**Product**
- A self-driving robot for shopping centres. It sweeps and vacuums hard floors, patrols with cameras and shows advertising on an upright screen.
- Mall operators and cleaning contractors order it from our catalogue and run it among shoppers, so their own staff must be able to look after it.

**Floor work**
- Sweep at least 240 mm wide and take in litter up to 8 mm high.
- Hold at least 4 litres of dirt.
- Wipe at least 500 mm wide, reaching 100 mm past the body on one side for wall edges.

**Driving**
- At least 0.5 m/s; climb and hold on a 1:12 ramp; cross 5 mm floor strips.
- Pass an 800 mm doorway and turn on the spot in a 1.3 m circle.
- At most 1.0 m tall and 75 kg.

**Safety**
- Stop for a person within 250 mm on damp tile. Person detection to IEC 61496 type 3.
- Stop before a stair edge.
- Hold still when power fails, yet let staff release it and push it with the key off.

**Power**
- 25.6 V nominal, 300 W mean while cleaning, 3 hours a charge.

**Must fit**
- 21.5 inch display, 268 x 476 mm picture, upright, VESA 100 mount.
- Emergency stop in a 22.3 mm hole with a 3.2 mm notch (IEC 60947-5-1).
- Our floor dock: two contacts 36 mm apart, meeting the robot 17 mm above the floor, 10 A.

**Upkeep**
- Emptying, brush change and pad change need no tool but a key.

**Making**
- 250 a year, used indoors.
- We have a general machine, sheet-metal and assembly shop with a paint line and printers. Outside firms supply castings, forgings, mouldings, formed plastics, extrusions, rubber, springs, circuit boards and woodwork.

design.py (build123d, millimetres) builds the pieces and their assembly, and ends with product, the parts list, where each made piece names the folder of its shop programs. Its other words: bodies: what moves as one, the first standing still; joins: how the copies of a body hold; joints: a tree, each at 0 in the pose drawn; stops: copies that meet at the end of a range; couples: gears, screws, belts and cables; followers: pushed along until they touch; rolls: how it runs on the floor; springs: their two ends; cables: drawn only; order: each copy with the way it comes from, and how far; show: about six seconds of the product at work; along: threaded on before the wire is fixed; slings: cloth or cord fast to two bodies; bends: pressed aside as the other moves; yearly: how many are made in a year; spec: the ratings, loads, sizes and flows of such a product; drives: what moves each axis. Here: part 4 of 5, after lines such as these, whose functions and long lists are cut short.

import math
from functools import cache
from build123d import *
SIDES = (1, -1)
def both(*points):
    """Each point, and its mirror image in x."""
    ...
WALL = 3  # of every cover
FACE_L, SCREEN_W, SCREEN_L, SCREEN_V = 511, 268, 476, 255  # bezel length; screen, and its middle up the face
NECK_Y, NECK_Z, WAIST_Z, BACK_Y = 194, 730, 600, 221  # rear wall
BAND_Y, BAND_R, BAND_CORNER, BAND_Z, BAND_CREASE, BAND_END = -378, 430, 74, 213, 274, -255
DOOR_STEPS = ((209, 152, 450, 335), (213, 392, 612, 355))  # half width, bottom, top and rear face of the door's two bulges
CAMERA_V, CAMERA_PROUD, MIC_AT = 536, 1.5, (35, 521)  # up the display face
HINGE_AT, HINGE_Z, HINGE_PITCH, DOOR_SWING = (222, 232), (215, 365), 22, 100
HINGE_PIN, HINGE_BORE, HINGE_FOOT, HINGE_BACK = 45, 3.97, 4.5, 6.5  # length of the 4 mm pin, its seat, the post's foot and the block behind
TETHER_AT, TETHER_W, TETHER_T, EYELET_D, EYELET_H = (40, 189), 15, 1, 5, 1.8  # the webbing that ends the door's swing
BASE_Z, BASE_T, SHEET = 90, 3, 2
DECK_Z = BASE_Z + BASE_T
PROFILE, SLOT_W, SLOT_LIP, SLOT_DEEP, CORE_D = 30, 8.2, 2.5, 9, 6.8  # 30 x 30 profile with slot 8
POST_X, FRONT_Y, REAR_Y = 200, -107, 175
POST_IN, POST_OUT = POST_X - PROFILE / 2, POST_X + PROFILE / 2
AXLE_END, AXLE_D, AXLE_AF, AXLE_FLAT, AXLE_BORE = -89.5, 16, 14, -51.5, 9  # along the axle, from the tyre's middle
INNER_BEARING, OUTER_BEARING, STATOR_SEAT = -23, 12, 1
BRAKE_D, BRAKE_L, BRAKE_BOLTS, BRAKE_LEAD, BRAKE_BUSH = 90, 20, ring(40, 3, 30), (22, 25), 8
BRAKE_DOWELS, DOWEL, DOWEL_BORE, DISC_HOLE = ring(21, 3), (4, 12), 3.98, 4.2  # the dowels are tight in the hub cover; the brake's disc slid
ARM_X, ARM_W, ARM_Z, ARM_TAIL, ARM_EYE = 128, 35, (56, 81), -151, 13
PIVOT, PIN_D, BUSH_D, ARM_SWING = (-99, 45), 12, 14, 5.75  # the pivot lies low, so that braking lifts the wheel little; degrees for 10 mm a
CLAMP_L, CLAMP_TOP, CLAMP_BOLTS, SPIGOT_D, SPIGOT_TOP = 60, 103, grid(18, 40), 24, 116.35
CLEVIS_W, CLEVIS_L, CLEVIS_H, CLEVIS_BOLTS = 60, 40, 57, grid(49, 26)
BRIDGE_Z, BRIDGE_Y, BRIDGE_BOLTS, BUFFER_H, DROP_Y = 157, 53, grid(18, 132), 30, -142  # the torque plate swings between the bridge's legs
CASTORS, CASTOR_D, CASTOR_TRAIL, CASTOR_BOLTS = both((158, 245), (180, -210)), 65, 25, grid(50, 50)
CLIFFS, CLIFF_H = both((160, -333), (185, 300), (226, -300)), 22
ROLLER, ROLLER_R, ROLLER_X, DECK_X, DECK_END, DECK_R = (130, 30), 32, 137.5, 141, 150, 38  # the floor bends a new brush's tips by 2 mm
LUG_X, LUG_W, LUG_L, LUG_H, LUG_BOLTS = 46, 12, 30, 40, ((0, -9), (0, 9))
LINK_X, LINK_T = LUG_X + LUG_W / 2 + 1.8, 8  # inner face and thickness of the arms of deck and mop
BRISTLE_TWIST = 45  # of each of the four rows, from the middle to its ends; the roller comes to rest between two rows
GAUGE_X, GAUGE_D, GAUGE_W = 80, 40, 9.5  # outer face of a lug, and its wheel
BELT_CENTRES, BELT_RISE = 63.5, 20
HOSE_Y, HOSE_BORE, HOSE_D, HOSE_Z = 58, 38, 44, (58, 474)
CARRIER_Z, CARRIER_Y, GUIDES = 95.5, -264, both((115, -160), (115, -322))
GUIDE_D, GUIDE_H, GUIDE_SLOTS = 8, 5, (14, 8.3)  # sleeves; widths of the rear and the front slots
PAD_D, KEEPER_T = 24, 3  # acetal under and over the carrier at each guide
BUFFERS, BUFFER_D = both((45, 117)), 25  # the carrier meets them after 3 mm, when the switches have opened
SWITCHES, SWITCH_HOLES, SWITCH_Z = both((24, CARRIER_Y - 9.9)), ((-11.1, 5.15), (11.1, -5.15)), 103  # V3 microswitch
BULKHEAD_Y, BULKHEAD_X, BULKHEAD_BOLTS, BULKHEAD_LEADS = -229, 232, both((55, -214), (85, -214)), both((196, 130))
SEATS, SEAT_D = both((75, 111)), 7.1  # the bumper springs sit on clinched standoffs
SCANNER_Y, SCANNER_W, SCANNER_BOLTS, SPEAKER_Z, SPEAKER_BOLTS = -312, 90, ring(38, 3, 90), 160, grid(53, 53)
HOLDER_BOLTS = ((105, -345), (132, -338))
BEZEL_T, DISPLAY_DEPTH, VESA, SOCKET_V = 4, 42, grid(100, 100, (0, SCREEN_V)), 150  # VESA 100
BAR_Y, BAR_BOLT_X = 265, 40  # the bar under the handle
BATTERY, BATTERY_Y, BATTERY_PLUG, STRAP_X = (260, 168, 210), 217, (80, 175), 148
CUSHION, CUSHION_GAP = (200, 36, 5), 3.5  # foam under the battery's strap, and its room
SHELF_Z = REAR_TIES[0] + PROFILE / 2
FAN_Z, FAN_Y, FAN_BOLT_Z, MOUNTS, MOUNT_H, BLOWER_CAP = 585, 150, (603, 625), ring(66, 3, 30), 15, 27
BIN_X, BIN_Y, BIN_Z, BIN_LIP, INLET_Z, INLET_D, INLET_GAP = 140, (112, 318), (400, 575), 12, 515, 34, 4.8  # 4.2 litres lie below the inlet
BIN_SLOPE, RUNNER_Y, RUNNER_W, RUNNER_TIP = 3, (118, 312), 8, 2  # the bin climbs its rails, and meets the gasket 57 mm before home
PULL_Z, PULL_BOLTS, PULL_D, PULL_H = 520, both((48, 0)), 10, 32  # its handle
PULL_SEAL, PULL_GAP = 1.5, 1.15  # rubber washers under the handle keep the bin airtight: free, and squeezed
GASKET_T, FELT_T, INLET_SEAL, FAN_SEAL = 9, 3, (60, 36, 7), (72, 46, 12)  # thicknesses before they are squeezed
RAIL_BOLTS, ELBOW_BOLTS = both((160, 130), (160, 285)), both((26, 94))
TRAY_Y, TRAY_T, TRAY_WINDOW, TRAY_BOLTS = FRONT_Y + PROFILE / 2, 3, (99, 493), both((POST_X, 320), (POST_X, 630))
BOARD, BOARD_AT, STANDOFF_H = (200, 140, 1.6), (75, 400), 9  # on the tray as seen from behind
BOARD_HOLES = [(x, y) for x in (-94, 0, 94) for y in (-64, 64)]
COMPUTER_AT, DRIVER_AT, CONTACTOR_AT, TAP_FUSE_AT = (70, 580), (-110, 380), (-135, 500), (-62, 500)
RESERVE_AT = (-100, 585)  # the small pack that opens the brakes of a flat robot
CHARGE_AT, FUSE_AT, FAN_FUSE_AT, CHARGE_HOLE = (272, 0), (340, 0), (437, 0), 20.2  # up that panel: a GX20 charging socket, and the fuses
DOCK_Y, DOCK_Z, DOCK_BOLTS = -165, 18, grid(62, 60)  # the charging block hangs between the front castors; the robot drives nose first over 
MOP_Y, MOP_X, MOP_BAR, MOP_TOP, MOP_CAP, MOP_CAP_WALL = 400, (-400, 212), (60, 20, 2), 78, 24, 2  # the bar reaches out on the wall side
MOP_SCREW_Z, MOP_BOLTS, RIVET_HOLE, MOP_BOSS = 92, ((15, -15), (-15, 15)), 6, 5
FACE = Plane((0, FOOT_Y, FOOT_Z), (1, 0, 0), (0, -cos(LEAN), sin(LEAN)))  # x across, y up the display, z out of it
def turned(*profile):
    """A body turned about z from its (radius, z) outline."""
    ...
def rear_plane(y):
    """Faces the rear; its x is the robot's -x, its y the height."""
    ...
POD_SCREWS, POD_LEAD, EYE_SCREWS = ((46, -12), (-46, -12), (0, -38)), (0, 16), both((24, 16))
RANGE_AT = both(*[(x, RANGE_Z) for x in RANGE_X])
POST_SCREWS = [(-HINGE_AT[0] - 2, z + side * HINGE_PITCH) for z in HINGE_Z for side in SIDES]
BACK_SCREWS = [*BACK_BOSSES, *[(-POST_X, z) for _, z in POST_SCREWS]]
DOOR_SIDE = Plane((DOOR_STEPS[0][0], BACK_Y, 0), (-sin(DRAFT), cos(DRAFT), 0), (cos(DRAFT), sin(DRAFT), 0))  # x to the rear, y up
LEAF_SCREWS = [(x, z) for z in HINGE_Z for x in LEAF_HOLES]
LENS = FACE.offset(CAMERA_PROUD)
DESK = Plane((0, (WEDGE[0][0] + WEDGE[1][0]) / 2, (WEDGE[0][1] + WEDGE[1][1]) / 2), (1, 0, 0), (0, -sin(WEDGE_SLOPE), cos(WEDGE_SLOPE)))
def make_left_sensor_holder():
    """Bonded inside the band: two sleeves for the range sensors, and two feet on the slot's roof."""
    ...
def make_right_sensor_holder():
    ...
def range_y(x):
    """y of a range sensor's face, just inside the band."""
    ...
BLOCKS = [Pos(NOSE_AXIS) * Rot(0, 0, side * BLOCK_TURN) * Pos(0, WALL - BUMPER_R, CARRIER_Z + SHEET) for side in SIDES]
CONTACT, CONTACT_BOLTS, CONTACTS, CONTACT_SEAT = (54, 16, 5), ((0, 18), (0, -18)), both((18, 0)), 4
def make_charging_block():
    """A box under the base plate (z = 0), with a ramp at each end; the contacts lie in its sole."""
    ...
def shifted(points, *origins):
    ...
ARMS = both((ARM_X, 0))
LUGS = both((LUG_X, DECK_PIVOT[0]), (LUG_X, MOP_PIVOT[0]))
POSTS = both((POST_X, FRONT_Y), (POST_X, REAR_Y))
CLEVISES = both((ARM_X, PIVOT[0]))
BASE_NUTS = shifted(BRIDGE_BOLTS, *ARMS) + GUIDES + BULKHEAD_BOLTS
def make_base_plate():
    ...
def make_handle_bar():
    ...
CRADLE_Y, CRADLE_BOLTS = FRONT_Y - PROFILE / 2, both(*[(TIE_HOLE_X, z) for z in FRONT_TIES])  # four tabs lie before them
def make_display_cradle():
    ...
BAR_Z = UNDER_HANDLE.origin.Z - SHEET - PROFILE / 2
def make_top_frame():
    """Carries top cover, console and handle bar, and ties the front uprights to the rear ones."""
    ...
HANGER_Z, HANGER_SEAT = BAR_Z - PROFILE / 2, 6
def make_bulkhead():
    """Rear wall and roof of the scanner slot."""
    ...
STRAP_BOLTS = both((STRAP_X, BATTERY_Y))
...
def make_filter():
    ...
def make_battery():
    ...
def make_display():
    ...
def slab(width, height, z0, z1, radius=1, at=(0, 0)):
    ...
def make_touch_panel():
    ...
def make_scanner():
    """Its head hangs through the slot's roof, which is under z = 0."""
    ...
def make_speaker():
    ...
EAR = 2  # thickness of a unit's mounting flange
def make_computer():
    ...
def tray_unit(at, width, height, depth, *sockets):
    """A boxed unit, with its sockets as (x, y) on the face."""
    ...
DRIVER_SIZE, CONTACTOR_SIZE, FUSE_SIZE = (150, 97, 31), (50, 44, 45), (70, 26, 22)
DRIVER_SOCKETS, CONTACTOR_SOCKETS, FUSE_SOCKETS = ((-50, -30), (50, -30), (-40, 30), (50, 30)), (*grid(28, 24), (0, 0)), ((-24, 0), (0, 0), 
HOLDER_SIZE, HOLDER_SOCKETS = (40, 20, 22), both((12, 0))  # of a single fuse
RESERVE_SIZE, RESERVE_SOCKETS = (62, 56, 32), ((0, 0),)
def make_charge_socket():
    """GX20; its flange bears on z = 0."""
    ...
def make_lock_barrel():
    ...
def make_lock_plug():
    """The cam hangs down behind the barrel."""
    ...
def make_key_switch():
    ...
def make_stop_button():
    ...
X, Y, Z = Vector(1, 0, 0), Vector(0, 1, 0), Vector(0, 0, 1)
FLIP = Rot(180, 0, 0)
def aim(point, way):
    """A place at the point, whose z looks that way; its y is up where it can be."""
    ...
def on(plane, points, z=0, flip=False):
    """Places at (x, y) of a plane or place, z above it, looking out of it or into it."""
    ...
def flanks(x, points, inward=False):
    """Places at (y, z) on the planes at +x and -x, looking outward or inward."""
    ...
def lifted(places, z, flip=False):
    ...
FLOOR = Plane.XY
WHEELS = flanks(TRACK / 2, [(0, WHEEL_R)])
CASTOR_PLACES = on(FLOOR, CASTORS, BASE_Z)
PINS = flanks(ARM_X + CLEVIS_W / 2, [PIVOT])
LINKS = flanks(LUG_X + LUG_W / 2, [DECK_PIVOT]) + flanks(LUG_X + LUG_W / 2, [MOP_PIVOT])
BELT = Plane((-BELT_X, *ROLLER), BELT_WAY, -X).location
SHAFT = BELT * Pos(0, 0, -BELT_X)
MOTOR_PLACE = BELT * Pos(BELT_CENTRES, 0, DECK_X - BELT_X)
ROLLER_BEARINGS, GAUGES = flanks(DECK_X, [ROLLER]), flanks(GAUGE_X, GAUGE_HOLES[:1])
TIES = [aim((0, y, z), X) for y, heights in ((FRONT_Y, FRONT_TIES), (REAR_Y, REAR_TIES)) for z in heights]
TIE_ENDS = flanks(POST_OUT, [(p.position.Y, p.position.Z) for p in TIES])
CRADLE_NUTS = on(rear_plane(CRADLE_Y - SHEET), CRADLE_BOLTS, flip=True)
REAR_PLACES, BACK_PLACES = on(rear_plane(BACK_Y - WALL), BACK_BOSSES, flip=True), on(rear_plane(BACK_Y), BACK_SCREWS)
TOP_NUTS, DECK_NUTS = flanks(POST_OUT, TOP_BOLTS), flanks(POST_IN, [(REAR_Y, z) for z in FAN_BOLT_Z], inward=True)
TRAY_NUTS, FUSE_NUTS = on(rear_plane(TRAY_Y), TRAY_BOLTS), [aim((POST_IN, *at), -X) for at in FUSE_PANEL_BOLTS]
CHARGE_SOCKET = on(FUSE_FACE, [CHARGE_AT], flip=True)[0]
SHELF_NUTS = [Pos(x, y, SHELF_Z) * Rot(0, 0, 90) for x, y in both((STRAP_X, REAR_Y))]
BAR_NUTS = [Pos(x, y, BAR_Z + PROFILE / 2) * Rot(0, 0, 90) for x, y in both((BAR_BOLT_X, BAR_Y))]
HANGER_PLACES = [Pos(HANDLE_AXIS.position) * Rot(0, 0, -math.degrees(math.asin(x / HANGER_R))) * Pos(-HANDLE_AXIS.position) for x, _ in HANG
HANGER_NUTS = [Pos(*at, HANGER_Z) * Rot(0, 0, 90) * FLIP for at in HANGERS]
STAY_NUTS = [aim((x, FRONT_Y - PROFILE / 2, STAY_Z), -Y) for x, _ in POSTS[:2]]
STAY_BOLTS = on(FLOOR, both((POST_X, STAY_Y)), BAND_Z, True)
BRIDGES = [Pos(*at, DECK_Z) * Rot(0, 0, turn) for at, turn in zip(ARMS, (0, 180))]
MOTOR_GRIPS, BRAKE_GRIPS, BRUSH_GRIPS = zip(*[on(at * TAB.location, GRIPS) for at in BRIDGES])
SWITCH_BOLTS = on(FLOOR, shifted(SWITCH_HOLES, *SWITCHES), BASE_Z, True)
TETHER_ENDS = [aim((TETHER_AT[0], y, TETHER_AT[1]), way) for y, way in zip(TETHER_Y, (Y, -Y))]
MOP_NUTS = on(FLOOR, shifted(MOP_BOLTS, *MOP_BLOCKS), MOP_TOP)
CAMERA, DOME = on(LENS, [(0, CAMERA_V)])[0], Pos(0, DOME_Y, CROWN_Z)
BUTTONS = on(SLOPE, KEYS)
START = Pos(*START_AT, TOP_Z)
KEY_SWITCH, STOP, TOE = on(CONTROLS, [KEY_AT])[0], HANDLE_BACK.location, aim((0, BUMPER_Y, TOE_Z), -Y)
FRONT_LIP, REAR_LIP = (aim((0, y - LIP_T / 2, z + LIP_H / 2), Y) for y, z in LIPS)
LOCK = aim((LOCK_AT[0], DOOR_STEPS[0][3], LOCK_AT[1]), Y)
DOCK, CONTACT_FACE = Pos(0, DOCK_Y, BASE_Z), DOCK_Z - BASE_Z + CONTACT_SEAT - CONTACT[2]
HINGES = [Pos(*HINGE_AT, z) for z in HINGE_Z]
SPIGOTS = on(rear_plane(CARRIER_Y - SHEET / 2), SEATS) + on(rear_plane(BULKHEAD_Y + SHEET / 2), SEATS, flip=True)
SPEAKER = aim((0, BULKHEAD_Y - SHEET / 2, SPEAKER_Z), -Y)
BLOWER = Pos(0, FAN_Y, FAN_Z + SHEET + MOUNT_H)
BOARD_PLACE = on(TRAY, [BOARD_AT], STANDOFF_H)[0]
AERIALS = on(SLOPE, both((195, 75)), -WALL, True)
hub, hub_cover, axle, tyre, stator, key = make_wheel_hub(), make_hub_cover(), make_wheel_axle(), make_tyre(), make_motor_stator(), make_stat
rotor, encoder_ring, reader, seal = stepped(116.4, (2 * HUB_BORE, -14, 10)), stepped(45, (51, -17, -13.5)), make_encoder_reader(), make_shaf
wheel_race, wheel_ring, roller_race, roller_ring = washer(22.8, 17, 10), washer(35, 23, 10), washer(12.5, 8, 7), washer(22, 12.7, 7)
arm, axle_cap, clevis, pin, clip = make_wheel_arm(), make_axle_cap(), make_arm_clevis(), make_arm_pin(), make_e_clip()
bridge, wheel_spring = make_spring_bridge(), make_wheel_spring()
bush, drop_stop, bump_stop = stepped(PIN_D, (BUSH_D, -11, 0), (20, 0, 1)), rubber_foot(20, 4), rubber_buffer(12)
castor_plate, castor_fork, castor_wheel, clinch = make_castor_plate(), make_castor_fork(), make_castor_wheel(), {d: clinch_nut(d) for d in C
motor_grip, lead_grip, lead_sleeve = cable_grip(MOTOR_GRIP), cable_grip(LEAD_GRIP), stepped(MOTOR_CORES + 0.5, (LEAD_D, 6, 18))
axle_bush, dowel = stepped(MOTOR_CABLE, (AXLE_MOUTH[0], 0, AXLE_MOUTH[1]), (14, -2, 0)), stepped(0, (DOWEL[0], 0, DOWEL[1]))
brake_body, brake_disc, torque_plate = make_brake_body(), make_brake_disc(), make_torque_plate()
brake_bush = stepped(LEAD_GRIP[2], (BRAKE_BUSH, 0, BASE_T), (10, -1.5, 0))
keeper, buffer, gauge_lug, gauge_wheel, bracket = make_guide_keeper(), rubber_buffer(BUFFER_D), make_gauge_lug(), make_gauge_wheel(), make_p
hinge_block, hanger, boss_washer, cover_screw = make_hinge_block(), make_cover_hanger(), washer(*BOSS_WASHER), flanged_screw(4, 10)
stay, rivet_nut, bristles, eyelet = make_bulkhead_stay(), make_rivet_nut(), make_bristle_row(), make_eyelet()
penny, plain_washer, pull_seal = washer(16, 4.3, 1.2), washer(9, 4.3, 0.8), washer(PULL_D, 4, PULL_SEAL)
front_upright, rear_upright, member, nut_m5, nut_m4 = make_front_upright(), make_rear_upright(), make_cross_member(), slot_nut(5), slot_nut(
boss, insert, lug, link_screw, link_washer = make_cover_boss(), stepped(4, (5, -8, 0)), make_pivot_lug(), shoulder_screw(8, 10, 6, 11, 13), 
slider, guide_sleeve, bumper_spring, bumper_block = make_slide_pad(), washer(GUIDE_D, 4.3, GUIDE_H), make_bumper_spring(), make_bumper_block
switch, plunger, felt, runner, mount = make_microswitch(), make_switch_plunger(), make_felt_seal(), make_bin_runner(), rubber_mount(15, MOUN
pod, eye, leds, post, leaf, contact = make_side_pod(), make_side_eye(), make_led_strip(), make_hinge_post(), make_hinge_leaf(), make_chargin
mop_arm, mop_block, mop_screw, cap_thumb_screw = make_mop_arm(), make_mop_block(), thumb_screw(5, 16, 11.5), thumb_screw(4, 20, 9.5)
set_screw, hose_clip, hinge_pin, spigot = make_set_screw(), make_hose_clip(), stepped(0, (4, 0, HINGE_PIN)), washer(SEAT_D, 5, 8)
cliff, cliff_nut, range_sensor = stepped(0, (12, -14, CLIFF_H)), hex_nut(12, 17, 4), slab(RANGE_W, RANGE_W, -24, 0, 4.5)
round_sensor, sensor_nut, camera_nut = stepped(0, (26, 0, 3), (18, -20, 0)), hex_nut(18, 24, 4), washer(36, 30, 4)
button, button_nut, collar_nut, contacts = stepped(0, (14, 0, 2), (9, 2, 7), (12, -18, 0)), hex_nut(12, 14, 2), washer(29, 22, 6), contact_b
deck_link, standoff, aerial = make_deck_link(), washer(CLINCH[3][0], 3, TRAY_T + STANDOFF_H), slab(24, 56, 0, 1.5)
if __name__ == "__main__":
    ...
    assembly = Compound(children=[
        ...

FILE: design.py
        *[place * plain_washer for place in BACK_PLACES],  # Rear cover washer
        *[place * button_screw(4, 40) for place in lifted(BACK_PLACES, 0.8)],  # Rear cover screw
        *[place * nut_m4 for place in on(rear_plane(REAR_Y + PROFILE / 2), BACK_SCREWS)],  # Rear cover nut
        *[place * hanger for place in HANGER_PLACES],  # Cover hanger
        *[place * button_screw(5, 12) for place in lifted(HANGER_NUTS, HANGER_SEAT)],  # Hanger screw
        # display, cameras and controls
        FACE.location * make_display(),  # Display-1
        FACE.location * slab(SCREEN_W, SCREEN_L, -BEZEL_T, -0.3, at=(0, SCREEN_V)),  # Display pane-1
        *[place * button_screw(4, 8) for place in on(FACE, VESA, -DISPLAY_DEPTH - SHEET, True)],  # Display screw
        CAMERA * turned((0, -30), (15, -30), (15, 0.1), (23, 0.1), (22, 5), (14, 9), (11, 9), (11, 5), (0, 5)),  # Front camera-1
        CAMERA * turned((0, 5), (11, 5), (11, 7), (5, 8.5), (0, 8.5)),  # Camera lens-1
        DOME * turned((0, -25), (15, -25), (15, 0.1), (28, 0.1), (28, 2), (21, 3), (21, 24, 20), (0, 24)),  # Dome camera-1
        *[place * camera_nut for place in lifted([CAMERA, DOME], -WALL, True)],  # Camera nut
        on(LENS, [MIC_AT], -WALL)[0] * stepped(0, (9.7, -4.5, 0)),  # Microphone-1
        DESK.location * make_touch_panel(),  # Touch panel-1
        *[place * button for place in BUTTONS],  # Console button
        *[place * button_nut for place in lifted(BUTTONS, -WALL, True)],  # Console button nut
        START * stepped(0, (22, 0, 4), (19, -28, 0)),  # Start button-1
        START * Pos(0, 0, -WALL) * FLIP * hex_nut(19, 22, 3),  # Start button nut-1
        *[place * aerial for place in AERIALS],  # Aerial
        STOP * make_stop_button(),  # Stop button-1
        STOP * turned((0, 0), (7, 0), (7, 16), (20, 16), (20, 30, 8), (0, 30)),  # Stop button head-1
        KEY_SWITCH * make_key_switch(),  # Key switch-1
        *[place * collar_nut for place in lifted([STOP], -WALL - 0.2, True) + lifted([KEY_SWITCH], -WALL, True)],  # Switch nut
        STOP * contacts,  # Stop contacts-1
        KEY_SWITCH * contacts,  # Key contacts-1
        # nose
        make_left_sensor_holder(),  # Left sensor holder-1
        make_right_sensor_holder(),  # Right sensor holder-1
        *[aim((x, range_y(x), z), -Y) * range_sensor for x, z in RANGE_AT],  # Range sensor
        *[place * tapping_screw(3.5, 13) for place in on(FLOOR, both(*HOLDER_BOLTS), BAND_Z, True)],  # Band screw
        make_bulkhead(),  # Bulkhead-1
        *[Pos(x, 0, 0) * stay for x, _ in POSTS[:2]],  # Bulkhead stay
        *[place * button_screw(4, 8) for place in on(FLOOR, BULKHEAD_BOLTS, DECK_Z + SHEET) + lifted(STAY_BOLTS, -2 * SHEET, True)],  # Bulkhead screw
        *[place * grommet(SHEET) for place in on(rear_plane(BULKHEAD_Y + SHEET / 2), BULKHEAD_LEADS)],  # Grommet
        Pos(0, SCANNER_Y, BAND_Z + SHEET) * make_scanner(),  # Laser scanner-1
        *[place * button_screw(4, 8) for place in on(Pos(0, SCANNER_Y, BAND_Z), SCANNER_BOLTS, flip=True)],  # Scanner screw
        SPEAKER * make_speaker(),  # Speaker-1
        *[place * button_screw(3, 6) for place in on(SPEAKER, SPEAKER_BOLTS, 2)],  # Speaker screw
        *[place * clinch[3] for place in on(SPEAKER, SPEAKER_BOLTS, -SHEET, True)],  # Speaker nut
        make_bumper_carrier(),  # Bumper carrier-1
        *[place * slider for place in on(FLOOR, GUIDES, DECK_Z)],  # Slide pad
        *[place * guide_sleeve for place in on(FLOOR, GUIDES, DECK_Z)],  # Guide sleeve
        *[place * keeper for place in on(FLOOR, GUIDES, DECK_Z + GUIDE_H)],  # Guide keeper
        *[place * button_screw(4, 16) for place in on(FLOOR, GUIDES, DECK_Z + GUIDE_H + KEEPER_T)],  # Guide screw
        *[place * buffer for place in on(rear_plane(BULKHEAD_Y - SHEET / 2), BUFFERS)],  # Bumper buffer
        *[place * button_screw(6, 10) for place in on(rear_plane(BULKHEAD_Y + SHEET / 2), BUFFERS)],  # Buffer screw
        *[place * bumper_block for place in BLOCKS],  # Bumper block
        *[Pos(p.X, p.Y, CARRIER_Z) * FLIP * tapping_screw(3.5, 13) for p in BLOCK_SCREWS],  # Bumper screw
        *[place * bumper_spring for place in on(rear_plane(CARRIER_Y + SHEET / 2), SEATS)],  # Bumper spring
        *[place * spigot for place in SPIGOTS],  # Spring spigot
        Pos(0, SWITCHES[0][1], DECK_Z) * make_switch_block(),  # Switch block-1
        *[place * switch for place in on(FLOOR, SWITCHES, SWITCH_Z)],  # Bumper switch
        *[place * plunger for place in on(FLOOR, SWITCHES, SWITCH_Z)],  # Switch plunger
        *[place * cap_screw(3, 30) for place in lifted(SWITCH_BOLTS, BASE_Z - SWITCH_Z - 10.3, True)],  # Switch screw
        *[place * washer(7, 3.2, 0.5) for place in SWITCH_BOLTS],  # Switch washer
        *[place * lock_nut(3, 5.5, 2.4, 4) for place in lifted(SWITCH_BOLTS, 0.5)],  # Switch lock nut
        # base and frame
        make_base_plate(),  # Base plate-1
        *[place * clinch[6] for place in on(FLOOR, shifted(CASTOR_BOLTS, *CASTORS), DECK_Z) + CRADLE_NUTS],  # Clinch nut
        *[place * clinch[4] for place in on(FLOOR, BASE_NUTS, BASE_Z, True)],  # Base nut
        *[place * clinch[4] for place in STAY_BOLTS],  # Roof nut
        *[place * castor_plate for place in CASTOR_PLACES],  # Castor plate
        *[place * castor_fork for place in CASTOR_PLACES],  # Castor fork
        *[place * aim((0, *CASTOR_AXLE), X) * castor_wheel for place in CASTOR_PLACES],  # Castor wheel
        *[place * button_screw(6, 10) for place in on(FLOOR, shifted(CASTOR_BOLTS, *CASTORS), BASE_Z - 2.5, True)],  # Castor screw
        *[place * cliff for place in on(FLOOR, CLIFFS, BASE_Z)],  # Cliff sensor
        *[place * cliff_nut for place in on(FLOOR, CLIFFS, DECK_Z)],  # Cliff sensor nut
        *[place * front_upright for place in on(FLOOR, POSTS[:2], DECK_Z)],  # Front upright
        *[place * rear_upright for place in on(FLOOR, POSTS[2:], DECK_Z)],  # Rear upright
        *[place * member for place in TIES],  # Cross member
        *[place * button_screw(8, 20) for place in on(FLOOR, POSTS, BASE_Z, True)],  # Upright screw
        *[place * washer(24, 8.4, 2) for place in TIE_ENDS],  # Cross member washer
        *[place * button_screw(8, 50) for place in lifted(TIE_ENDS, 2)],  # Cross member screw
        *[place * nut_m5 for place in TOP_NUTS + DECK_NUTS + TRAY_NUTS + SHELF_NUTS + STAY_NUTS + BAR_NUTS + HANGER_NUTS + FUSE_NUTS],  # Slot nut
        *[place * button_screw(5, 10) for place in lifted(TOP_NUTS + DECK_NUTS, SHEET) + lifted(TRAY_NUTS, TRAY_T) + lifted(STAY_NUTS + BAR_NUTS + SHELF_NUTS + FUSE_NUTS, SHEET)],  # Frame screw
        make_display_cradle(),  # Display cradle-1
        *[place * washer(17, 6.4, 3) for place in on(rear_plane(TRAY_Y), CRADLE_BOLTS)],  # Cradle washer
        *[place * button_screw(6, 40) for place in on(rear_plane(TRAY_Y), CRADLE_BOLTS, 3)],  # Cradle screw
        make_top_frame(),  # Top frame-1
        aim((0, BAR_Y, BAR_Z), X) * make_handle_bar(),  # Handle bar-1
        *[place * button_screw(8, 20) for place in flanks(POST_OUT + SHEET, [(BAR_Y, BAR_Z)])],  # Handle bar screw
        # wheels and their arms
        *[place * axle for place in WHEELS],  # Wheel axle
        *[place * axle_bush for place in lifted(WHEELS, AXLE_END)],  # Axle cable bush
        *[place * LEAD.location * lead_sleeve for place in WHEELS],  # Lead sleeve
        *[place * key for place in WHEELS],  # Stator key
        *[place * stator for place in WHEELS],  # Motor stator
        *[place * rotor for place in WHEELS],  # Motor rotor
        *[place * reader for place in WHEELS],  # Encoder reader
        *[place * encoder_ring for place in WHEELS],  # Encoder ring
        *[place * hub for place in WHEELS],  # Wheel hub
        *[place * hub_cover for place in WHEELS],  # Hub cover
        *[place * tyre for place in WHEELS],  # Tyre
        *[place * wheel_race for place in lifted(WHEELS, INNER_BEARING) + lifted(WHEELS, OUTER_BEARING)],  # Wheel bearing inner ring
        *[place * wheel_ring for place in lifted(WHEELS, INNER_BEARING) + lifted(WHEELS, OUTER_BEARING)],  # Wheel bearing outer ring
        *[place * seal for place in lifted(WHEELS, -31)],  # Axle seal
        *[place * button_screw(4, 12) for at in WHEELS for place in on(at, HUB_BOLTS, -25, True)],  # Hub screw
        *[place * dowel for at in WHEELS for place in on(at, BRAKE_DOWELS, BOSS_FACE - DOWEL[1] / 2)],  # Brake dowel
        *[place * brake_body for place in WHEELS],  # Brake body
        *[place * brake_disc for place in WHEELS],  # Brake disc
        *[place * torque_plate for place in lifted(WHEELS, AXLE_FLAT - BASE_T)],  # Torque plate
        *[on(at, [BRAKE_LEAD], AXLE_FLAT - BASE_T)[0] * brake_bush for at in WHEELS],  # Brake cable bush
        *[place * button_screw(4, 10) for at in WHEELS for place in on(at, BRAKE_BOLTS, AXLE_FLAT - BASE_T, True)],  # Brake screw
        *[place * arm for place in on(FLOOR, ARMS)],  # Wheel arm
        *[place * axle_cap for place in on(FLOOR, ARMS)],  # Axle cap
        *[place * cap_screw(8, 45) for place in on(FLOOR, shifted(CLAMP_BOLTS, *ARMS), ARM_Z[0], True)],  # Axle cap screw
        *[aim((x + side * ARM_W / 2, *PIVOT), X * side) * bush for side in SIDES for x, _ in ARMS],  # Arm bush
        *[place * clevis for place in on(FLOOR, CLEVISES, BASE_Z)],  # Arm clevis
        *[place * button_screw(5, 12) for place in on(FLOOR, shifted(CLEVIS_BOLTS, *CLEVISES) + shifted(LUG_BOLTS, *LUGS), DECK_Z)],  # Base screw
        *[place * pin for place in PINS],  # Arm pin
        *[place * clip for place in lifted(PINS, GROOVE_Z - GROOVE_W + 0.05)],  # Pin clip
        *[place * wheel_spring for place in on(FLOOR, ARMS, CLAMP_TOP)],  # Wheel spring
        *[place * bridge for place in BRIDGES],  # Spring bridge
        *[place * motor_grip for place in MOTOR_GRIPS],  # Motor cable grip
        *[place * lead_grip for place in BRAKE_GRIPS + BRUSH_GRIPS[1:]],  # Cable grip
        *[place * button_screw(4, 10) for place in on(FLOOR, shifted(BRIDGE_BOLTS, *ARMS), DECK_Z + BASE_T)],  # Bridge screw
        *[place * bump_stop for place in on(FLOOR, ARMS, BRIDGE_Z)],  # Bump stop
        *[place * button_screw(6, 10) for place in on(FLOOR, ARMS, BRIDGE_Z + BASE_T)],  # Bump stop screw
        *[place * drop_stop for place in on(FLOOR, both((ARM_X, DROP_Y)), BASE_Z)],  # Drop stop
        # brush deck
        *[place * lug for place in on(FLOOR, LUGS, BASE_Z)],  # Pivot lug
        *[place * link_screw for place in LINKS],  # Pivot screw
        *[place * link_washer for place in LINKS],  # Pivot washer
        make_deck_hood(),  # Deck hood-1
        *[Pos(x - LINK_T / 2, 0, 0) * deck_link for x, _ in MOP_BLOCKS],  # Deck link
        FRONT_LIP * make_front_lip(),  # Front lip-1
        REAR_LIP * make_deck_lip(),  # Deck lip-1
        *[Pos(x, 0, 0) * gauge_lug for x in (GAUGE_X - LINK_T, -GAUGE_X)],  # Gauge lug
        *[place * gauge_wheel for place in lifted(GAUGES, 0.25)],  # Gauge wheel
        *[place * link_screw for place in GAUGES],  # Gauge screw
        make_deck_duct(),  # Deck duct-1
        make_drive_cap(),  # Drive cap-1
        make_deck_cap(),  # Deck cap-1
        *[place * button_screw(4, 16) for place in flanks(DECK_END - CAP_RECESS, CAP_BOLTS)[2:]],  # Drive cap screw
        *[place * cap_thumb_screw for place in flanks(DECK_END, CAP_BOLTS)[:2]],  # Deck cap screw
        SHAFT * make_roller_shaft(),  # Roller shaft-1
        SHAFT * make_brush_roller(),  # Brush roller-1
        *[SHAFT * Rot(0, 0, 45 - BRISTLE_TWIST / 2 - BELT_RISE + 90 * k) * bristles for k in range(4)],  # Bristle row
        SHAFT * aim((-ROLLER_PIN[1] / 2, 0, SHAFT_PIN), X) * stepped(0, (ROLLER_PIN[0], 0, ROLLER_PIN[1])),  # Roller pin-1
        *[place * roller_race for place in ROLLER_BEARINGS],  # Roller bearing inner ring
        *[place * roller_ring for place in ROLLER_BEARINGS],  # Roller bearing outer ring
        *[place * felt for place in lifted(ROLLER_BEARINGS, -FELT_T)],  # Felt seal
        MOTOR_PLACE * make_brush_motor(),  # Brush motor-1
        MOTOR_PLACE * make_brush_motor_shaft(),  # Brush motor shaft-1
        *[place * plain_washer for place in on(MOTOR_PLACE, MOTOR_FACE_BOLTS, MOTOR_SEAT)],  # Motor washer
        *[place * button_screw(4, 12) for place in on(MOTOR_PLACE, MOTOR_FACE_BOLTS, MOTOR_SEAT + 0.8)],  # Motor screw
        BELT * pulley(0, 8, 20, 1),  # Roller pulley-1
        BELT * Pos(BELT_CENTRES, 0, 0) * pulley(1, 5, 12, -1),  # Motor pulley-1
        *[BELT * aim(at, X) * set_screw for at in ((SHAFT_FLAT[1] + 4, 0, SET_SCREW_Z), (BELT_CENTRES + MOTOR_FLAT + 4, 0, -SET_SCREW_Z))],  # Set screw
        BELT * make_brush_belt(),  # Brush belt-1
        make_belt_guard(),  # Belt guard-1
        *[place * tapping_screw(3.5, 13) for place in flanks(DECK_END + GUARD_TAB, GUARD_BOLTS)[2:]],  # Guard screw
        # air path
        Pos(0, HOSE_Y, 0) * stepped(HOSE_BORE, (HOSE_D, *HOSE_Z)),  # Suction hose-1
        *[Pos(0, HOSE_Y, z) * hose_clip for z in (HOSE_Z[0] + 3, HOSE_Z[1] - 14)],  # Hose clip
        make_hose_elbow(),  # Hose elbow-1
        BIN_FRONT.offset(INLET_GAP - INLET_SEAL[2]).location * make_inlet_seal(),  # Inlet seal-1
        make_fan_deck(),  # Fan deck-1
        make_left_bin_rail(),  # Left bin rail-1
        make_right_bin_rail(),  # Right bin rail-1
        *[place * tapping_screw(3.5, 13) for place in on(FLOOR, RAIL_BOLTS + ELBOW_BOLTS, FAN_Z + SHEET)],  # Fan deck screw
        Pos(*BIN_AT, FAN_Z) * make_bin_gasket(),  # Bin gasket-1
        make_dust_bin(),  # Dust bin-1
        *[Pos(side * (BIN_X + BIN_LIP - RUNNER_W / 2), 0, 0) * runner for side in SIDES],  # Bin runner
        BIN_BACK.offset(PULL_GAP).location * make_bin_handle(),  # Bin handle-1
        *[place * pull_seal for place in on(BIN_BACK, PULL_BOLTS, PULL_GAP - PULL_SEAL)],  # Bin handle seal
        *[place * penny for place in on(BIN_BACK, PULL_BOLTS, -WALL, True)],  # Bin handle washer
        *[place * button_screw(4, 12) for place in on(BIN_BACK, PULL_BOLTS, -WALL - 1.2, True)],  # Bin handle screw
        Pos(*BIN_AT, BIN_Z[1]) * make_filter(),  # Filter-1
        Pos(0, FAN_Y, FAN_Z + SHEET) * make_fan_seal(),  # Fan seal-1
        *[place * mount for place in on(BLOWER, MOUNTS, -MOUNT_H)],  # Blower mount
        *[place * clinch[4] for place in on(BLOWER, MOUNTS, -MOUNT_H - SHEET, True)],  # Mount nut
        BLOWER * make_blower(),  # Blower-1
        BLOWER * make_impeller(),  # Impeller-1
        *[place * button_screw(4, 8) for place in on(BLOWER, MOUNTS, 3)],  # Blower screw
        # supply and electronics
        make_battery_shelf(),  # Battery shelf-1
        Pos(0, BATTERY_Y, SHELF_Z + SHEET) * make_battery(),  # Battery-1
        Pos(0, BATTERY_Y, SHELF_Z + SHEET) * make_battery_strap(),  # Battery strap-1
        Pos(0, BATTERY_Y, SHELF_Z + SHEET + BATTERY[2] + CUSHION_GAP) * slab(*CUSHION[:2], -CUSHION[2], 0),  # Battery cushion-1
        *[place * clinch[5] for place in on(FLOOR, STRAP_BOLTS, SHELF_Z, True)],  # Strap nut
        *[place * button_screw(5, 10) for place in on(FLOOR, STRAP_BOLTS, SHELF_Z + 2 * SHEET)],  # Strap screw
        TRAY.location * make_electronics_tray(),  # Electronics tray-1
        on(TRAY, [COMPUTER_AT])[0] * make_computer(),  # Computer-1
        on(TRAY, [DRIVER_AT])[0] * tray_unit(DRIVER_AT, *DRIVER_SIZE, *DRIVER_SOCKETS),  # Wheel driver-1
        on(TRAY, [CONTACTOR_AT])[0] * tray_unit(CONTACTOR_AT, *CONTACTOR_SIZE, *CONTACTOR_SOCKETS),  # Contactor-1
        on(TRAY, [TAP_FUSE_AT])[0] * tray_unit(TAP_FUSE_AT, *HOLDER_SIZE, *HOLDER_SOCKETS),  # Precharge fuse-1
        on(TRAY, [RESERVE_AT])[0] * tray_unit(RESERVE_AT, *RESERVE_SIZE, *RESERVE_SOCKETS),  # Reserve battery-1
        make_fuse_panel(),  # Fuse panel-1

        on(FUSE_FACE, [FUSE_AT])[0] * tray_unit(FUSE_AT, *FUSE_SIZE, *FUSE_SOCKETS),  # Main fuse-1
        on(FUSE_FACE, [FAN_FUSE_AT])[0] * tray_unit(FAN_FUSE_AT, *HOLDER_SIZE, *HOLDER_SOCKETS),  # Blower fuse-1
        CHARGE_SOCKET * make_charge_socket(),  # Charge socket-1
        CHARGE_SOCKET * Pos(0, 0, SHEET) * hex_nut(20, 23, 2),  # Charge socket nut-1
        *[place * clinch[4] for place in on(TRAY, TRAY_UNIT_BOLTS, -TRAY_T, True) + on(FUSE_FACE, FUSE_BOLTS, -SHEET, True)],  # Unit nut
        *[place * button_screw(4, 8) for place in on(TRAY, TRAY_UNIT_BOLTS, EAR) + on(FUSE_FACE, FUSE_BOLTS, EAR)],  # Unit screw
        *[place * grommet(TRAY_T) for place in on(TRAY, [TRAY_WINDOW]) + lifted([DOCK], BASE_T)],  # Tray grommet
        *[place * standoff for place in on(BOARD_PLACE, BOARD_HOLES, -STANDOFF_H - TRAY_T)],  # Board standoff
        BOARD_PLACE * make_control_board(),  # Control board-1
        *[place * button_screw(3, 6) for place in on(BOARD_PLACE, BOARD_HOLES, BOARD[2])],  # Board screw
        DOCK * make_charging_block(),  # Charging block-1
        *[place * contact for place in on(DOCK, CONTACTS, CONTACT_FACE)],  # Charging contact
        *[place * button_screw(3, 8) for place in on(DOCK, shifted(CONTACT_BOLTS, *CONTACTS), CONTACT_FACE + CONTACT[2] + CONTACT_SEAT)],  # Contact screw
        *[place * tapping_screw(3.5, 13) for place in on(DOCK, DOCK_BOLTS, BASE_T)],  # Charging block screw
        # door and mop
        *[place * hinge_block for place in HINGES],  # Hinge block
        *[place * post for place in HINGES],  # Hinge post
        *[place * leaf for place in HINGES],  # Hinge leaf
        *[place * hinge_pin for place in lifted(HINGES, HINGE_PITCH + 6 - HINGE_PIN)],  # Hinge pin
        *[place * tapping_screw(2.9, 16) for place in on(rear_plane(BACK_Y - WALL - HINGE_BACK), POST_SCREWS, flip=True)],  # Post screw
        *[place * tapping_screw(2.9, 9.5) for place in on(DOOR_SIDE, LEAF_SCREWS, -WALL, True)],  # Hinge screw
        make_door_tether(),  # Door tether-1
        *[place * eyelet for place in TETHER_ENDS],  # Tether eyelet
        lifted(TETHER_ENDS, -SHEET, True)[0] * clinch[4],  # Lip nut-1
        lifted(TETHER_ENDS, EYELET_H)[0] * button_screw(4, 8),  # Lip screw-1
        lifted(TETHER_ENDS, EYELET_H)[1] * lock_nut(4, 7, 3.2, 5),  # Tether nut-1
        lifted(TETHER_ENDS, -WALL, True)[1] * penny,  # Tether washer-1
        lifted(TETHER_ENDS, -WALL - 1.2, True)[1] * button_screw(4, 12),  # Tether screw-1
        aim((0, DOOR_STEPS[1][3] - WALL, BIN_Z[1] - WALL / 2), Y) * rubber_foot(10, BIN_PAD),  # Bin pad-1
        LOCK * make_lock_barrel(),  # Lock barrel-1
        LOCK * make_lock_plug(),  # Lock plug-1
        LOCK * Pos(0, 0, -WALL) * FLIP * hex_nut(19, 22, 3),  # Lock nut-1
        *[Pos(x - LINK_T / 2, 0, 0) * mop_arm for x, _ in MOP_BLOCKS],  # Mop arm
        Pos(0, MOP_Y, MOP_TOP) * make_mop_bar(),  # Mop bar-1
        Pos(sum(MOP_X) / 2, MOP_Y, 0) * make_mop_pad(),  # Mop pad-1
        Pos(MOP_X[1] + MOP_CAP_WALL - MOP_CAP, MOP_Y, MOP_TOP) * make_left_mop_cap(),  # Left mop cap-1
        Pos(MOP_X[0] - MOP_CAP_WALL + MOP_CAP, MOP_Y, MOP_TOP) * make_right_mop_cap(),  # Right mop cap-1
        *[aim((x, MOP_Y - MOP_BAR[0] / 2 - MOP_CAP_PLAY - MOP_CAP_WALL, MOP_TOP + z), -Y) * tapping_screw(2.9, 9.5) for x, z in MOP_CAP_SCREWS],  # Mop cap screw
        *[place * mop_block for place in on(FLOOR, MOP_BLOCKS, MOP_TOP)],  # Mop block
        *[place * rivet_nut for place in MOP_NUTS],  # Rivet nut
        *[place * button_screw(4, 12) for place in lifted(MOP_NUTS, MOP_BOSS)],  # Mop block screw
        *[aim((x + MOP_FORK / 2, y, MOP_SCREW_Z), X) * mop_screw for x, y in MOP_BLOCKS],  # Mop screw
    ])


# ---------------------------------------------------------------- the product
def some(name, *numbers):
    return [f"{name}-{k}" for k in numbers]


def every(name, count, first=1):
    return some(name, *range(first, first + count))


def ones(*names, k=1):
    return [f"{name}-{k}" for name in names]


def made(material, finish, *names, **more):
    return {name: {"folder": name.lower().replace(" ", "_"), "material": material, "finish": finish, **more} for name in names}


def standard(size, *names):
    return {name: {"bought": size} for name in names}


def unit(name, grams, finish="black plastic", material="ABS", threads=(), **more):
    return {"bought": name, "grams": grams, "finish": finish, "material": material, **({"threads": list(threads)} if threads else {}), **more}


def thread(d, z0, z1, places=((0, 0),), male=False):
    return [{"male": male, "d": d, "pitch": PITCH[d], "from": [x, y, z0], "to": [x, y, z1]} for x, y in places]


def nut(name, grams, d, high, material="steel"):
    return unit(name, grams, "zinc steel" if material == "steel" else "black plastic", material, thread(d, 0, high))


def put(copies, way=None, travel=60, **more):
    return {"put": [copies] if isinstance(copies, str) else copies, **({"from": list(way), "travel": travel} if way is not None else {}), **more}


def group(name, *steps):
    return {"group": name, "steps": list(steps)}


def hinge(name, base, at, way=X, **more):
    return {"name": name, "type": "hinge", "on": base, "moves": name, "at": list(at), "axis": list(way), **more}


def slide(name, base, at, way, travel, **more):
    return {"name": name, "type": "slide", "on": base, "moves": name, "at": list(at), "axis": list(way), "range": travel, **more}


def joined(how, first, second):
    """Each copy of the first list to the copy in the same place of the second, or all to one copy."""
    return [[a, b, how] for a, b in zip(first, [second] * len(first) if isinstance(second, str) else second)]


WHITE, GREY, STEEL, ALLOY = "#e4e4e0 paint", "#cfd1d2 paint", "mild steel S235", "aluminium 6061-T6"
HANDS = ((1, "left", X), (2, "right", -X))  # copy number, name and outward way of each side
HUB_MOTOR = "frameless outer-rotor brushless motor 130 x 24, 24 V 150 W, 5 N m, Hall sensors"
ENCODER, CASTOR = "magnetic encoder ring and reader 51, 4096 steps", "swivel castor, top plate 66 x 66, 65 x 24 non-marking polyurethane, 40 kg"
BRUSH_MOTOR, FAN = "brushed DC motor 775, 24 V 50 W, 3000 rpm, D-shaft", "brushless suction motor with blower 110, 24 V 150 W, with driver and speed signal"
SCREEN, CAMERA_UNIT = "open-frame display 21.5 inch, 12 V 20 W, VESA 100, with cover glass", "USB camera in M30 barrel, 5 V 1.5 W"
MICROSWITCH, STOP_UNIT = "snap-action microswitch V3, plunger, 5 A 250 V", "latching mushroom emergency stop 22 mm, 2 NC, 24 V 10 A"
TETHER, BRUSH = f"polyester webbing strap 15 x 1, with two eyelets {TETHER_L} apart", "roller brush 64 x 275, nylon bristles in chevrons on a PP core, bore 10, with a drive slot"
BRAKE, PENNY = "slim hollow spring-applied brake 5 N m, 24 V 11 W, 90 x 20", "large or penny washer M4, 16 x 1.2, zinc steel"
KEY_UNIT, LOCK_UNIT = "key selector switch 22 mm, 2 positions, 1 NO, 24 V 10 A", "cam lock 19 x 25, 16 across flats, cam 35"
CHARGE_UNIT = "round charging socket GX20, 2 poles, 10 A, with its nut"

pieces = {
    **made("ABS", WHITE, "Left cheek", "Right cheek", "Top cover", "Console"),
    **made("PA12", "#e4e4e0 plastic", "Left mop cap", "Right mop cap"),
    **made("PA12", GREY, "Brush hatch"),
    **made("ABS", GREY, "Left side panel", "Right side panel", "Sensor band", "Bumper shell", "Rear cover", "Service door", "Camera brow", "Side pod"),
    **made("ABS", "#8e9196 plastic", "Display bezel"),
    **made("PC", "#4df2e0 plastic", "Left light diffuser", "Right light diffuser"),
    **made("ABS", "grey plastic", "Cover boss", "Dust bin", "Bin runner"),
    **made("PA12", "dark grey plastic", "Left sensor holder", "Right sensor holder", "Bumper block", "Deck duct", "Drive cap", "Deck cap", "Belt guard",
           "Hose elbow", "Charging block", "Hinge block", "Hinge post", "Hinge leaf", "Cover hanger", "Left bin rail", "Right bin rail", "Mop block"),
    **made("structural steel S355", "black paint", "Base plate"),
    **made("structural steel S355", "zinc steel", "Spring bridge", "Bumper carrier", "Torque plate", "Panel bracket"),
    **made(STEEL, "black paint", "Bulkhead"),
    **made(STEEL, "zinc steel", "Battery shelf", "Battery strap", "Fan deck", "Bulkhead stay", "Fuse panel"),
    **made("aluminium 5052-H32", "aluminium", "Display cradle", "Top frame", "Electronics tray", "Mop arm", "Deck link", "Gauge lug"),
    **made("aluminium 6063-T6", "aluminium", "Front upright", "Rear upright", "Cross member", "Handle bar", "Deck hood"),
    **made("aluminium 6063-T6", WHITE, "Mop bar"),
    **made(ALLOY, "aluminium", "Wheel hub", "Hub cover", "Wheel arm", "Axle cap", "Arm clevis", "Pivot lug"),
    **made("steel C45", "blackened steel", "Wheel axle", "Arm pin"),
    **made("stainless steel 303", "stainless steel", "Roller shaft"),
    **made("rubber NR", "grey rubber", "Tyre", "Deck lip", "Front lip"),
    **made("spring steel", "spring steel", "Wheel spring", "Bumper spring"),
    **made("acetal (POM)", "white plastic", "Slide pad", "Guide keeper", "Switch block"),
    **made("foam", "black foam", "Bin gasket", "Inlet seal", "Fan seal"),
    **made("felt", "grey felt", "Felt seal"),
    **made("copper", "nickel", "Charging contact"),
    **made("FR4", "green", "Control board"),
    # Machine, set and thumb screws without a lock nut have a nylon locking patch; the blower's studs go in with thread sealant
    **standard("ISO7380 M3x6", "Speaker screw", "Board screw"),
    **standard("ISO7380 M3x8", "Depth sensor screw", "Contact screw"),
    **standard("ISO7380 M4x8", "Display screw", "Scanner screw", "Blower screw", "Unit screw", "Bulkhead screw", "Lip screw"),
    **standard("ISO7380 M4x10", "Bridge screw", "Brake screw"),
    **standard("ISO7380 M4x12", "Motor screw", "Hub screw", "Tether screw", "Mop block screw", "Bin handle screw"),
    **standard("ISO7380 M4x16", "Guide screw", "Drive cap screw"),
    **standard("ISO7380 M4x40", "Rear cover screw"),
    **standard("ISO7380 M5x10", "Frame screw", "Strap screw"),
    **standard("ISO7380 M5x12", "Base screw", "Hanger screw"),
    **standard("ISO7380 M6x10", "Castor screw", "Bump stop screw", "Buffer screw"),
    **standard("ISO7380 M6x40", "Cradle screw"),
    **standard("ISO7380 M8x20", "Upright screw", "Handle bar screw"),
    **standard("ISO7380 M8x50", "Cross member screw"),
    **standard("ISO4762 M3x30", "Switch screw"),
    **standard("STANDOFF M3x12", "Board standoff"),
    **standard("STANDOFF M5x8", "Spring spigot"),
    **standard("ISO4762 M8x45", "Axle cap screw"),
    **standard("ISO4026 M3x4", "Set screw"),
    **standard("TAPPING 2.9x9.5", "Hinge screw", "Mop cap screw"),
    **standard("TAPPING 2.9x13", "Pod screw"),
    **standard("TAPPING 2.9x16", "Post screw"),
    **standard("TAPPING 3.5x13", "Band screw", "Bumper screw", "Fan deck screw", "Guard screw", "Charging block screw"),
    **standard("ISO7089 M3", "Switch washer"),
    **standard("ISO7089 M4", "Rear cover washer", "Motor washer"),
    **standard("ISO10511 M3", "Switch lock nut"),
    **standard("ISO10511 M4", "Tether nut"),
    **standard("NYLON M8", "Pivot washer"),
    **standard("CLINCH M3", "Speaker nut"),
    **standard("CLINCH M4", "Base nut", "Roof nut", "Mount nut", "Unit nut", "Lip nut"),
    **standard("CLINCH M5", "Strap nut"),
    **standard("CLINCH M6", "Clinch nut"),
    **standard("INSERT M4x8", "Boss insert"),
    **standard("DIN6799 9", "Pin clip"),
    **standard("ISO2338 3x28", "Roller pin"),
    **standard("ISO2338 4x12", "Brake dowel"),
    **standard("MAGNET 10x3", "Hatch magnet"),
    **standard("FOOT 10x4", "Bin pad"),
    **standard("FOOT 20x4", "Drop stop"),
    **standard("BEARING 6003", "Wheel bearing inner ring", "Wheel bearing outer ring"),
    **standard("BEARING 608", "Roller bearing inner ring", "Roller bearing outer ring"),
    "Slot nut": unit("T-slot nut for profile 30, slot 8, M5, with a sprung ball", 7, "zinc steel", "steel", thread(5, -1.3, -7)),
    **{name: unit("T-slot nut for profile 30, slot 8, M4, with a sprung ball", 7, "zinc steel", "steel", thread(4, -1.3, -7)) for name in ("Rear cover nut", "Side panel nut")},
    **{name: unit("shoulder screw 8 x 10, M6, ISO 7379", 11, "blackened steel", "steel", thread(6, 0, -11, male=True)) for name in ("Pivot screw", "Gauge screw")},
    **{name: unit("flanged button head screw ISO 7380-2 M4 x 10", 1.6, "zinc steel", "steel", thread(4, 0, -10, male=True)) for name in ("Cover screw", "Side panel screw")},
    "Deck cap screw": unit("knurled thumb screw DIN 464 M4 x 20, stainless", 9, "stainless steel", "stainless steel", thread(4, 0, -20, male=True)),
    "Guide sleeve": unit("steel round spacer M4 x 5, plain, outside 8", 1.4, "zinc steel", "steel"),
    **{name: unit(PENNY, 1.8, "zinc steel", "steel") for name in ("Bin handle washer", "Tether washer")},
    "Boss washer": unit("thick flat washer 4.3 x 20 x 2, zinc steel", 4.7, "zinc steel", "steel"),
    "Bin handle seal": unit("EPDM sealing washer 4 x 10 x 1.5", 0.1, "black rubber", "rubber", flexible=True),
    "Bin handle": unit("bow handle, rod 10, 96 centres, 32 high, tapped M4", 28, "aluminium", "aluminium", thread(4, 0, 10, PULL_BOLTS)),
    "Gauge wheel": unit("nylon guide roller 40 x 9.5, plain bore 8", 12, "white plastic", "PA6"),
    "Cradle washer": unit("heavy washer DIN 7349 M6, 17 x 3, zinc steel", 4.6, "zinc steel", "steel"),
    "Cross member washer": unit("large or penny washer ISO7093 M8, 24 x 2, zinc steel", 6.2, "zinc steel", "steel"),
    "Rivet nut": unit("steel rivet nut M4 x 11, head 9, for a 6 mm hole, as set", 1.4, "zinc steel", "steel", thread(4, -3.2, -7.7)),
    "Hinge pin": unit("grooved pin ISO 8745 4 x 45, half-length taper grooves, stainless", 4.4, "stainless steel", "stainless steel"),
    "Door tether": unit(TETHER, 5, "black fabric", "webbing", flexible=True),
    "Tether eyelet": unit(TETHER, 0.5, "nickel", "brass"),
    "Battery cushion": unit("self-adhesive foam strip 36 x 5, 200 long", 4, "black foam", "foam"),
    "Mop screw": unit("knurled thumb screw DIN 464 M5 x 16, stainless", 16, "stainless steel", "stainless steel", thread(5, 0, -16, male=True)),
    "Stator key": unit("parallel key DIN 6885 A 4 x 4 x 8", 1, "steel", "steel"),
    "Arm bush": unit("polymer flange bush 12 x 14, 12 long", 1, material="acetal"),
    "Axle seal": unit("rotary shaft seal 17 x 30 x 7, type A, nbr", 6, "black rubber", "rubber NBR"),
    "Grommet": unit("rubber grommet for a 20 mm hole, 20 x 15, 2 mm panel", 2, "black rubber", "rubber", flexible=True),
    "Tray grommet": unit("rubber grommet for a 20 mm hole, 20 x 15, 3 mm panel", 2, "black rubber", "rubber", flexible=True),
    "Cable grip": unit("strain relief bushing for a 3 mm panel, hole 10 x 9, round cord 5", 1, material="PA6"),
    "Motor cable grip": unit("strain relief bushing for a 3 mm panel, hole 14 x 12.6, round cord 8", 2, material="PA6"),
    "Axle cable bush": unit("rubber cable bush with a collar, for an 11 mm bore and an 8 mm cord", 1, "black rubber", "rubber", flexible=True),
    "Brake cable bush": unit("rubber cable bush with a collar, for an 8 mm hole and a 5 mm cord", 0.3, "black rubber", "rubber", flexible=True),
    "Lead sleeve": unit("silicone cable sleeve 6.5 x 8, 12 long, as a grommet", 0.3, "black rubber", "silicone", flexible=True),
    "Bump stop": unit("conical rubber buffer 25 x 30, tapped M6", 18, "black rubber", "rubber", thread(6, 0, -9)),
    "Bumper buffer": unit("rubber buffer 25 x 30, tapped M6", 26, "black rubber", "rubber", thread(6, 0, -9)),
    "Blower mount": unit("rubber buffer mount 15 x 15 M4, stud and tapped hole", 7, "black rubber", "rubber",
                         thread(4, 0, -6, male=True) + thread(4, MOUNT_H, MOUNT_H - 7)),
    "Motor stator": unit(HUB_MOTOR, 1150, "copper", "steel"),
    "Motor rotor": unit(HUB_MOTOR, 470, "steel", "steel"),
    "Brake body": unit(BRAKE, 600, "blackened steel", "steel", thread(4, AXLE_FLAT, AXLE_FLAT + 8, BRAKE_BOLTS)),
    "Brake disc": unit(BRAKE, 50, "aluminium", "aluminium"),
    "Encoder ring": unit(ENCODER, 12, "steel", "steel"),
    "Encoder reader": unit(ENCODER, 6),
    "Castor plate": unit(CASTOR, 120, "zinc steel", "steel"),
    "Castor fork": unit(CASTOR, 150, "zinc steel", "steel"),
    "Castor wheel": unit(CASTOR, 70, "grey rubber", "polyurethane"),
    "Brush motor": unit(BRUSH_MOTOR, 240, "zinc steel", "steel", thread(4, 0, -7, MOTOR_FACE_BOLTS)),
    "Brush motor shaft": unit(BRUSH_MOTOR, 120, "steel", "steel"),
    "Roller pulley": unit("toothed pulley 3M, 36 teeth, bore 8, tapped for a set screw", 34, "aluminium", "aluminium",
                          [{"male": False, "d": 3, "pitch": 0.5, "from": [4, 0, SET_SCREW_Z], "to": [10, 0, SET_SCREW_Z]}]),
    "Motor pulley": unit("toothed pulley 3M, 12 teeth, bore 5, tapped for a set screw", 4, "aluminium", "aluminium",
                         [{"male": False, "d": 3, "pitch": 0.5, "from": [2.5, 0, -SET_SCREW_Z], "to": [6, 0, -SET_SCREW_Z]}]),
    "Brush belt": unit("timing belt round-tooth 3 mm, 9 wide, endless, 201 long, 67 teeth", 4, "black rubber", "rubber", flexible=True),
    "Brush roller": unit(BRUSH, 160, "#30507a plastic", "PP"),
    "Bristle row": unit(BRUSH, 10, material="PA6", flexible=True),
    "Suction hose": unit("polyurethane suction hose, bore 38", 130, "grey rubber", "TPU", flexible=True, tube=HOSE_D),
    "Hose clip": unit("worm-drive hose clip 40 to 45", 16, "stainless steel", "stainless steel"),
    "Filter": unit("pleated panel filter 302 x 228, class M", 180, "white plastic", "PP"),
    "Blower": unit(FAN, 720, material="PA6-GF30"),
    "Impeller": unit(FAN, 130, "aluminium", "aluminium"),
    "Mop pad": unit("microfibre mop pad on a ramped foam core, 610 x 56, hook-and-loop back", 140, "black fabric", "foam"),
    "Battery": unit("LiFePO4 battery pack 25.6 V 40 Ah, with 40 A fuse, BMS protection and thermistor, a coulomb counter on CAN, "
                    "and two fused charging ports that are dead until a charger is on", 10000, "#27476e plastic"),
    "Charge socket": unit(CHARGE_UNIT, 19, "nickel", "zinc", thread(20, 0, 13, male=True)),
    "Charge socket nut": unit(CHARGE_UNIT, 2.4, "nickel", "brass", thread(20, 0, 2)),
    "Computer": unit("fanless embedded computer with Wi-Fi, 9 to 36 V 25 W", 1300, "dark grey paint", "aluminium"),
    "Wheel driver": unit("dual servo driver for hub motors, 24 V, 2 x 15 A, 30 A peak, CAN, with a logic supply, safe torque off, a forward inhibit "
                         "and a safe low-speed output", 430, "black paint", "aluminium"),
    "Contactor": unit("DC safety contactor 24 V coil, 50 A, with a mirror contact", 160, material="PBT"),
    "Main fuse": unit("two-pole distribution block with a 40 A and a 10 A fuse, 32 V", 60, material="PBT"),
    "Blower fuse": unit("blade fuse holder with a 10 A fuse, 32 V", 20, material="PBT"),
    "Precharge fuse": unit("blade fuse holder with a 1 A fuse, 32 V", 20, material="PBT"),
    "Reserve battery": unit("LiFePO4 battery pack 25.6 V 0.6 Ah, 8 cells 14500, with protection and a 2 A fuse", 180, "#27476e plastic"),
    "Display": unit(SCREEN, 3000, "black paint", "steel", thread(4, -DISPLAY_DEPTH, 8 - DISPLAY_DEPTH, VESA)),
    "Display pane": unit(SCREEN, 1000, "#2f9be8 plastic", "glass"),
    "Touch panel": unit("touch panel 7 inch, USB, 5 V 3 W", 220, "#2a5f9e plastic", "glass"),
    "Front camera": unit(CAMERA_UNIT, 60, "chrome", "aluminium", thread(30, 0, -30, male=True)),
    "Camera lens": unit(CAMERA_UNIT, 4, material="glass"),
    "Dome camera": unit("USB fisheye dome camera in M30 barrel, 5 V 1.5 W", 70, threads=thread(30, 0, -25, male=True)),
    "Camera nut": nut("ring nut M30 x 1", 2, 30, 4, "PA6"),
    "Microphone": unit("digital microphone capsule 9.7, USB, 5 V", 1, material="aluminium"),
    "Laser scanner": unit("safety laser scanner 270 degrees, IEC 61496 type 3, 60 ms, two OSSD outputs, two fields, Ethernet, 24 V 6 W", 800, material="PC",
                          threads=thread(4, 0, 7, SCANNER_BOLTS)),
    "Side depth sensor": unit("time-of-flight depth sensor, USB, 5 V 2 W", 55, material="PC", threads=thread(3, 0, 7, EYE_SCREWS)),
    "Range sensor": unit("ultrasonic range sensor 20 x 20 in a rubber sleeve, 5 V", 14),
    "Round range sensor": unit("ultrasonic range sensor M18, 5 V", 20, "dark grey plastic", threads=thread(18, 0, -20, male=True)),
    "Toe sensor": unit("flush ultrasonic range sensor 17 mm, 5 V", 10, GREY),
    "Sensor nut": nut("panel nut M18 x 1", 1, 18, 4, "PA6"),
    "Cliff sensor": unit("infrared cliff sensor M12, 5 V", 18, "nickel", "brass", thread(12, -14, CLIFF_H, male=True)),
    "Cliff sensor nut": nut("panel nut M12 x 1", 4, 12, 4),
    "Bumper switch": unit(MICROSWITCH, 6, material="PBT"),
    "Switch plunger": unit(MICROSWITCH, 0.1, "red plastic", "PBT"),
    "Speaker": unit("square-framed speaker 66 mm, 8 ohm 5 W", 170, "black paint", "steel"),
    "LED strip": unit("side-bending LED strip, blue-green, 12 V 3 W", 10, "white plastic", "PVC"),
    "Aerial": unit("adhesive Wi-Fi patch aerial", 3, material="FR4"),
    "Start button": unit("panel push button 19 mm, momentary, lit 5 V", 22, "#2f7fe0 plastic", "stainless steel", thread(19, 0, -16, male=True)),
    "Start button nut": nut("panel nut M19 x 1", 3, 19, 3),
    "Console button": unit("panel push button 12 mm, momentary, raised, 36 V 2 A", 6, threads=thread(12, 0, -12, male=True)),
    "Console button nut": nut("panel nut M12 x 1, thin", 1, 12, 2),
    "Stop button": unit(STOP_UNIT, 14, "yellow plastic", "PA6", thread(22, 0, -13, male=True)),
    "Stop button head": unit(STOP_UNIT, 14, "red plastic", "PA6"),
    "Stop contacts": unit(STOP_UNIT, 28, "grey plastic", "PA6"),
    "Key switch": unit(KEY_UNIT, 30, "chrome", "zinc", thread(22, 0, -13, male=True)),
    "Key contacts": unit(KEY_UNIT, 20, "grey plastic", "PA6"),
    "Switch nut": nut("ring nut M22 x 1.5", 4, 22, 6, "PA6"),
    "Lock barrel": unit(LOCK_UNIT, 24, "chrome", "zinc", thread(19, 0, -25, male=True)),
    "Lock plug": unit(LOCK_UNIT, 28, "zinc steel", "zinc"),
    "Lock nut": nut(LOCK_UNIT, 3, 19, 3),
}
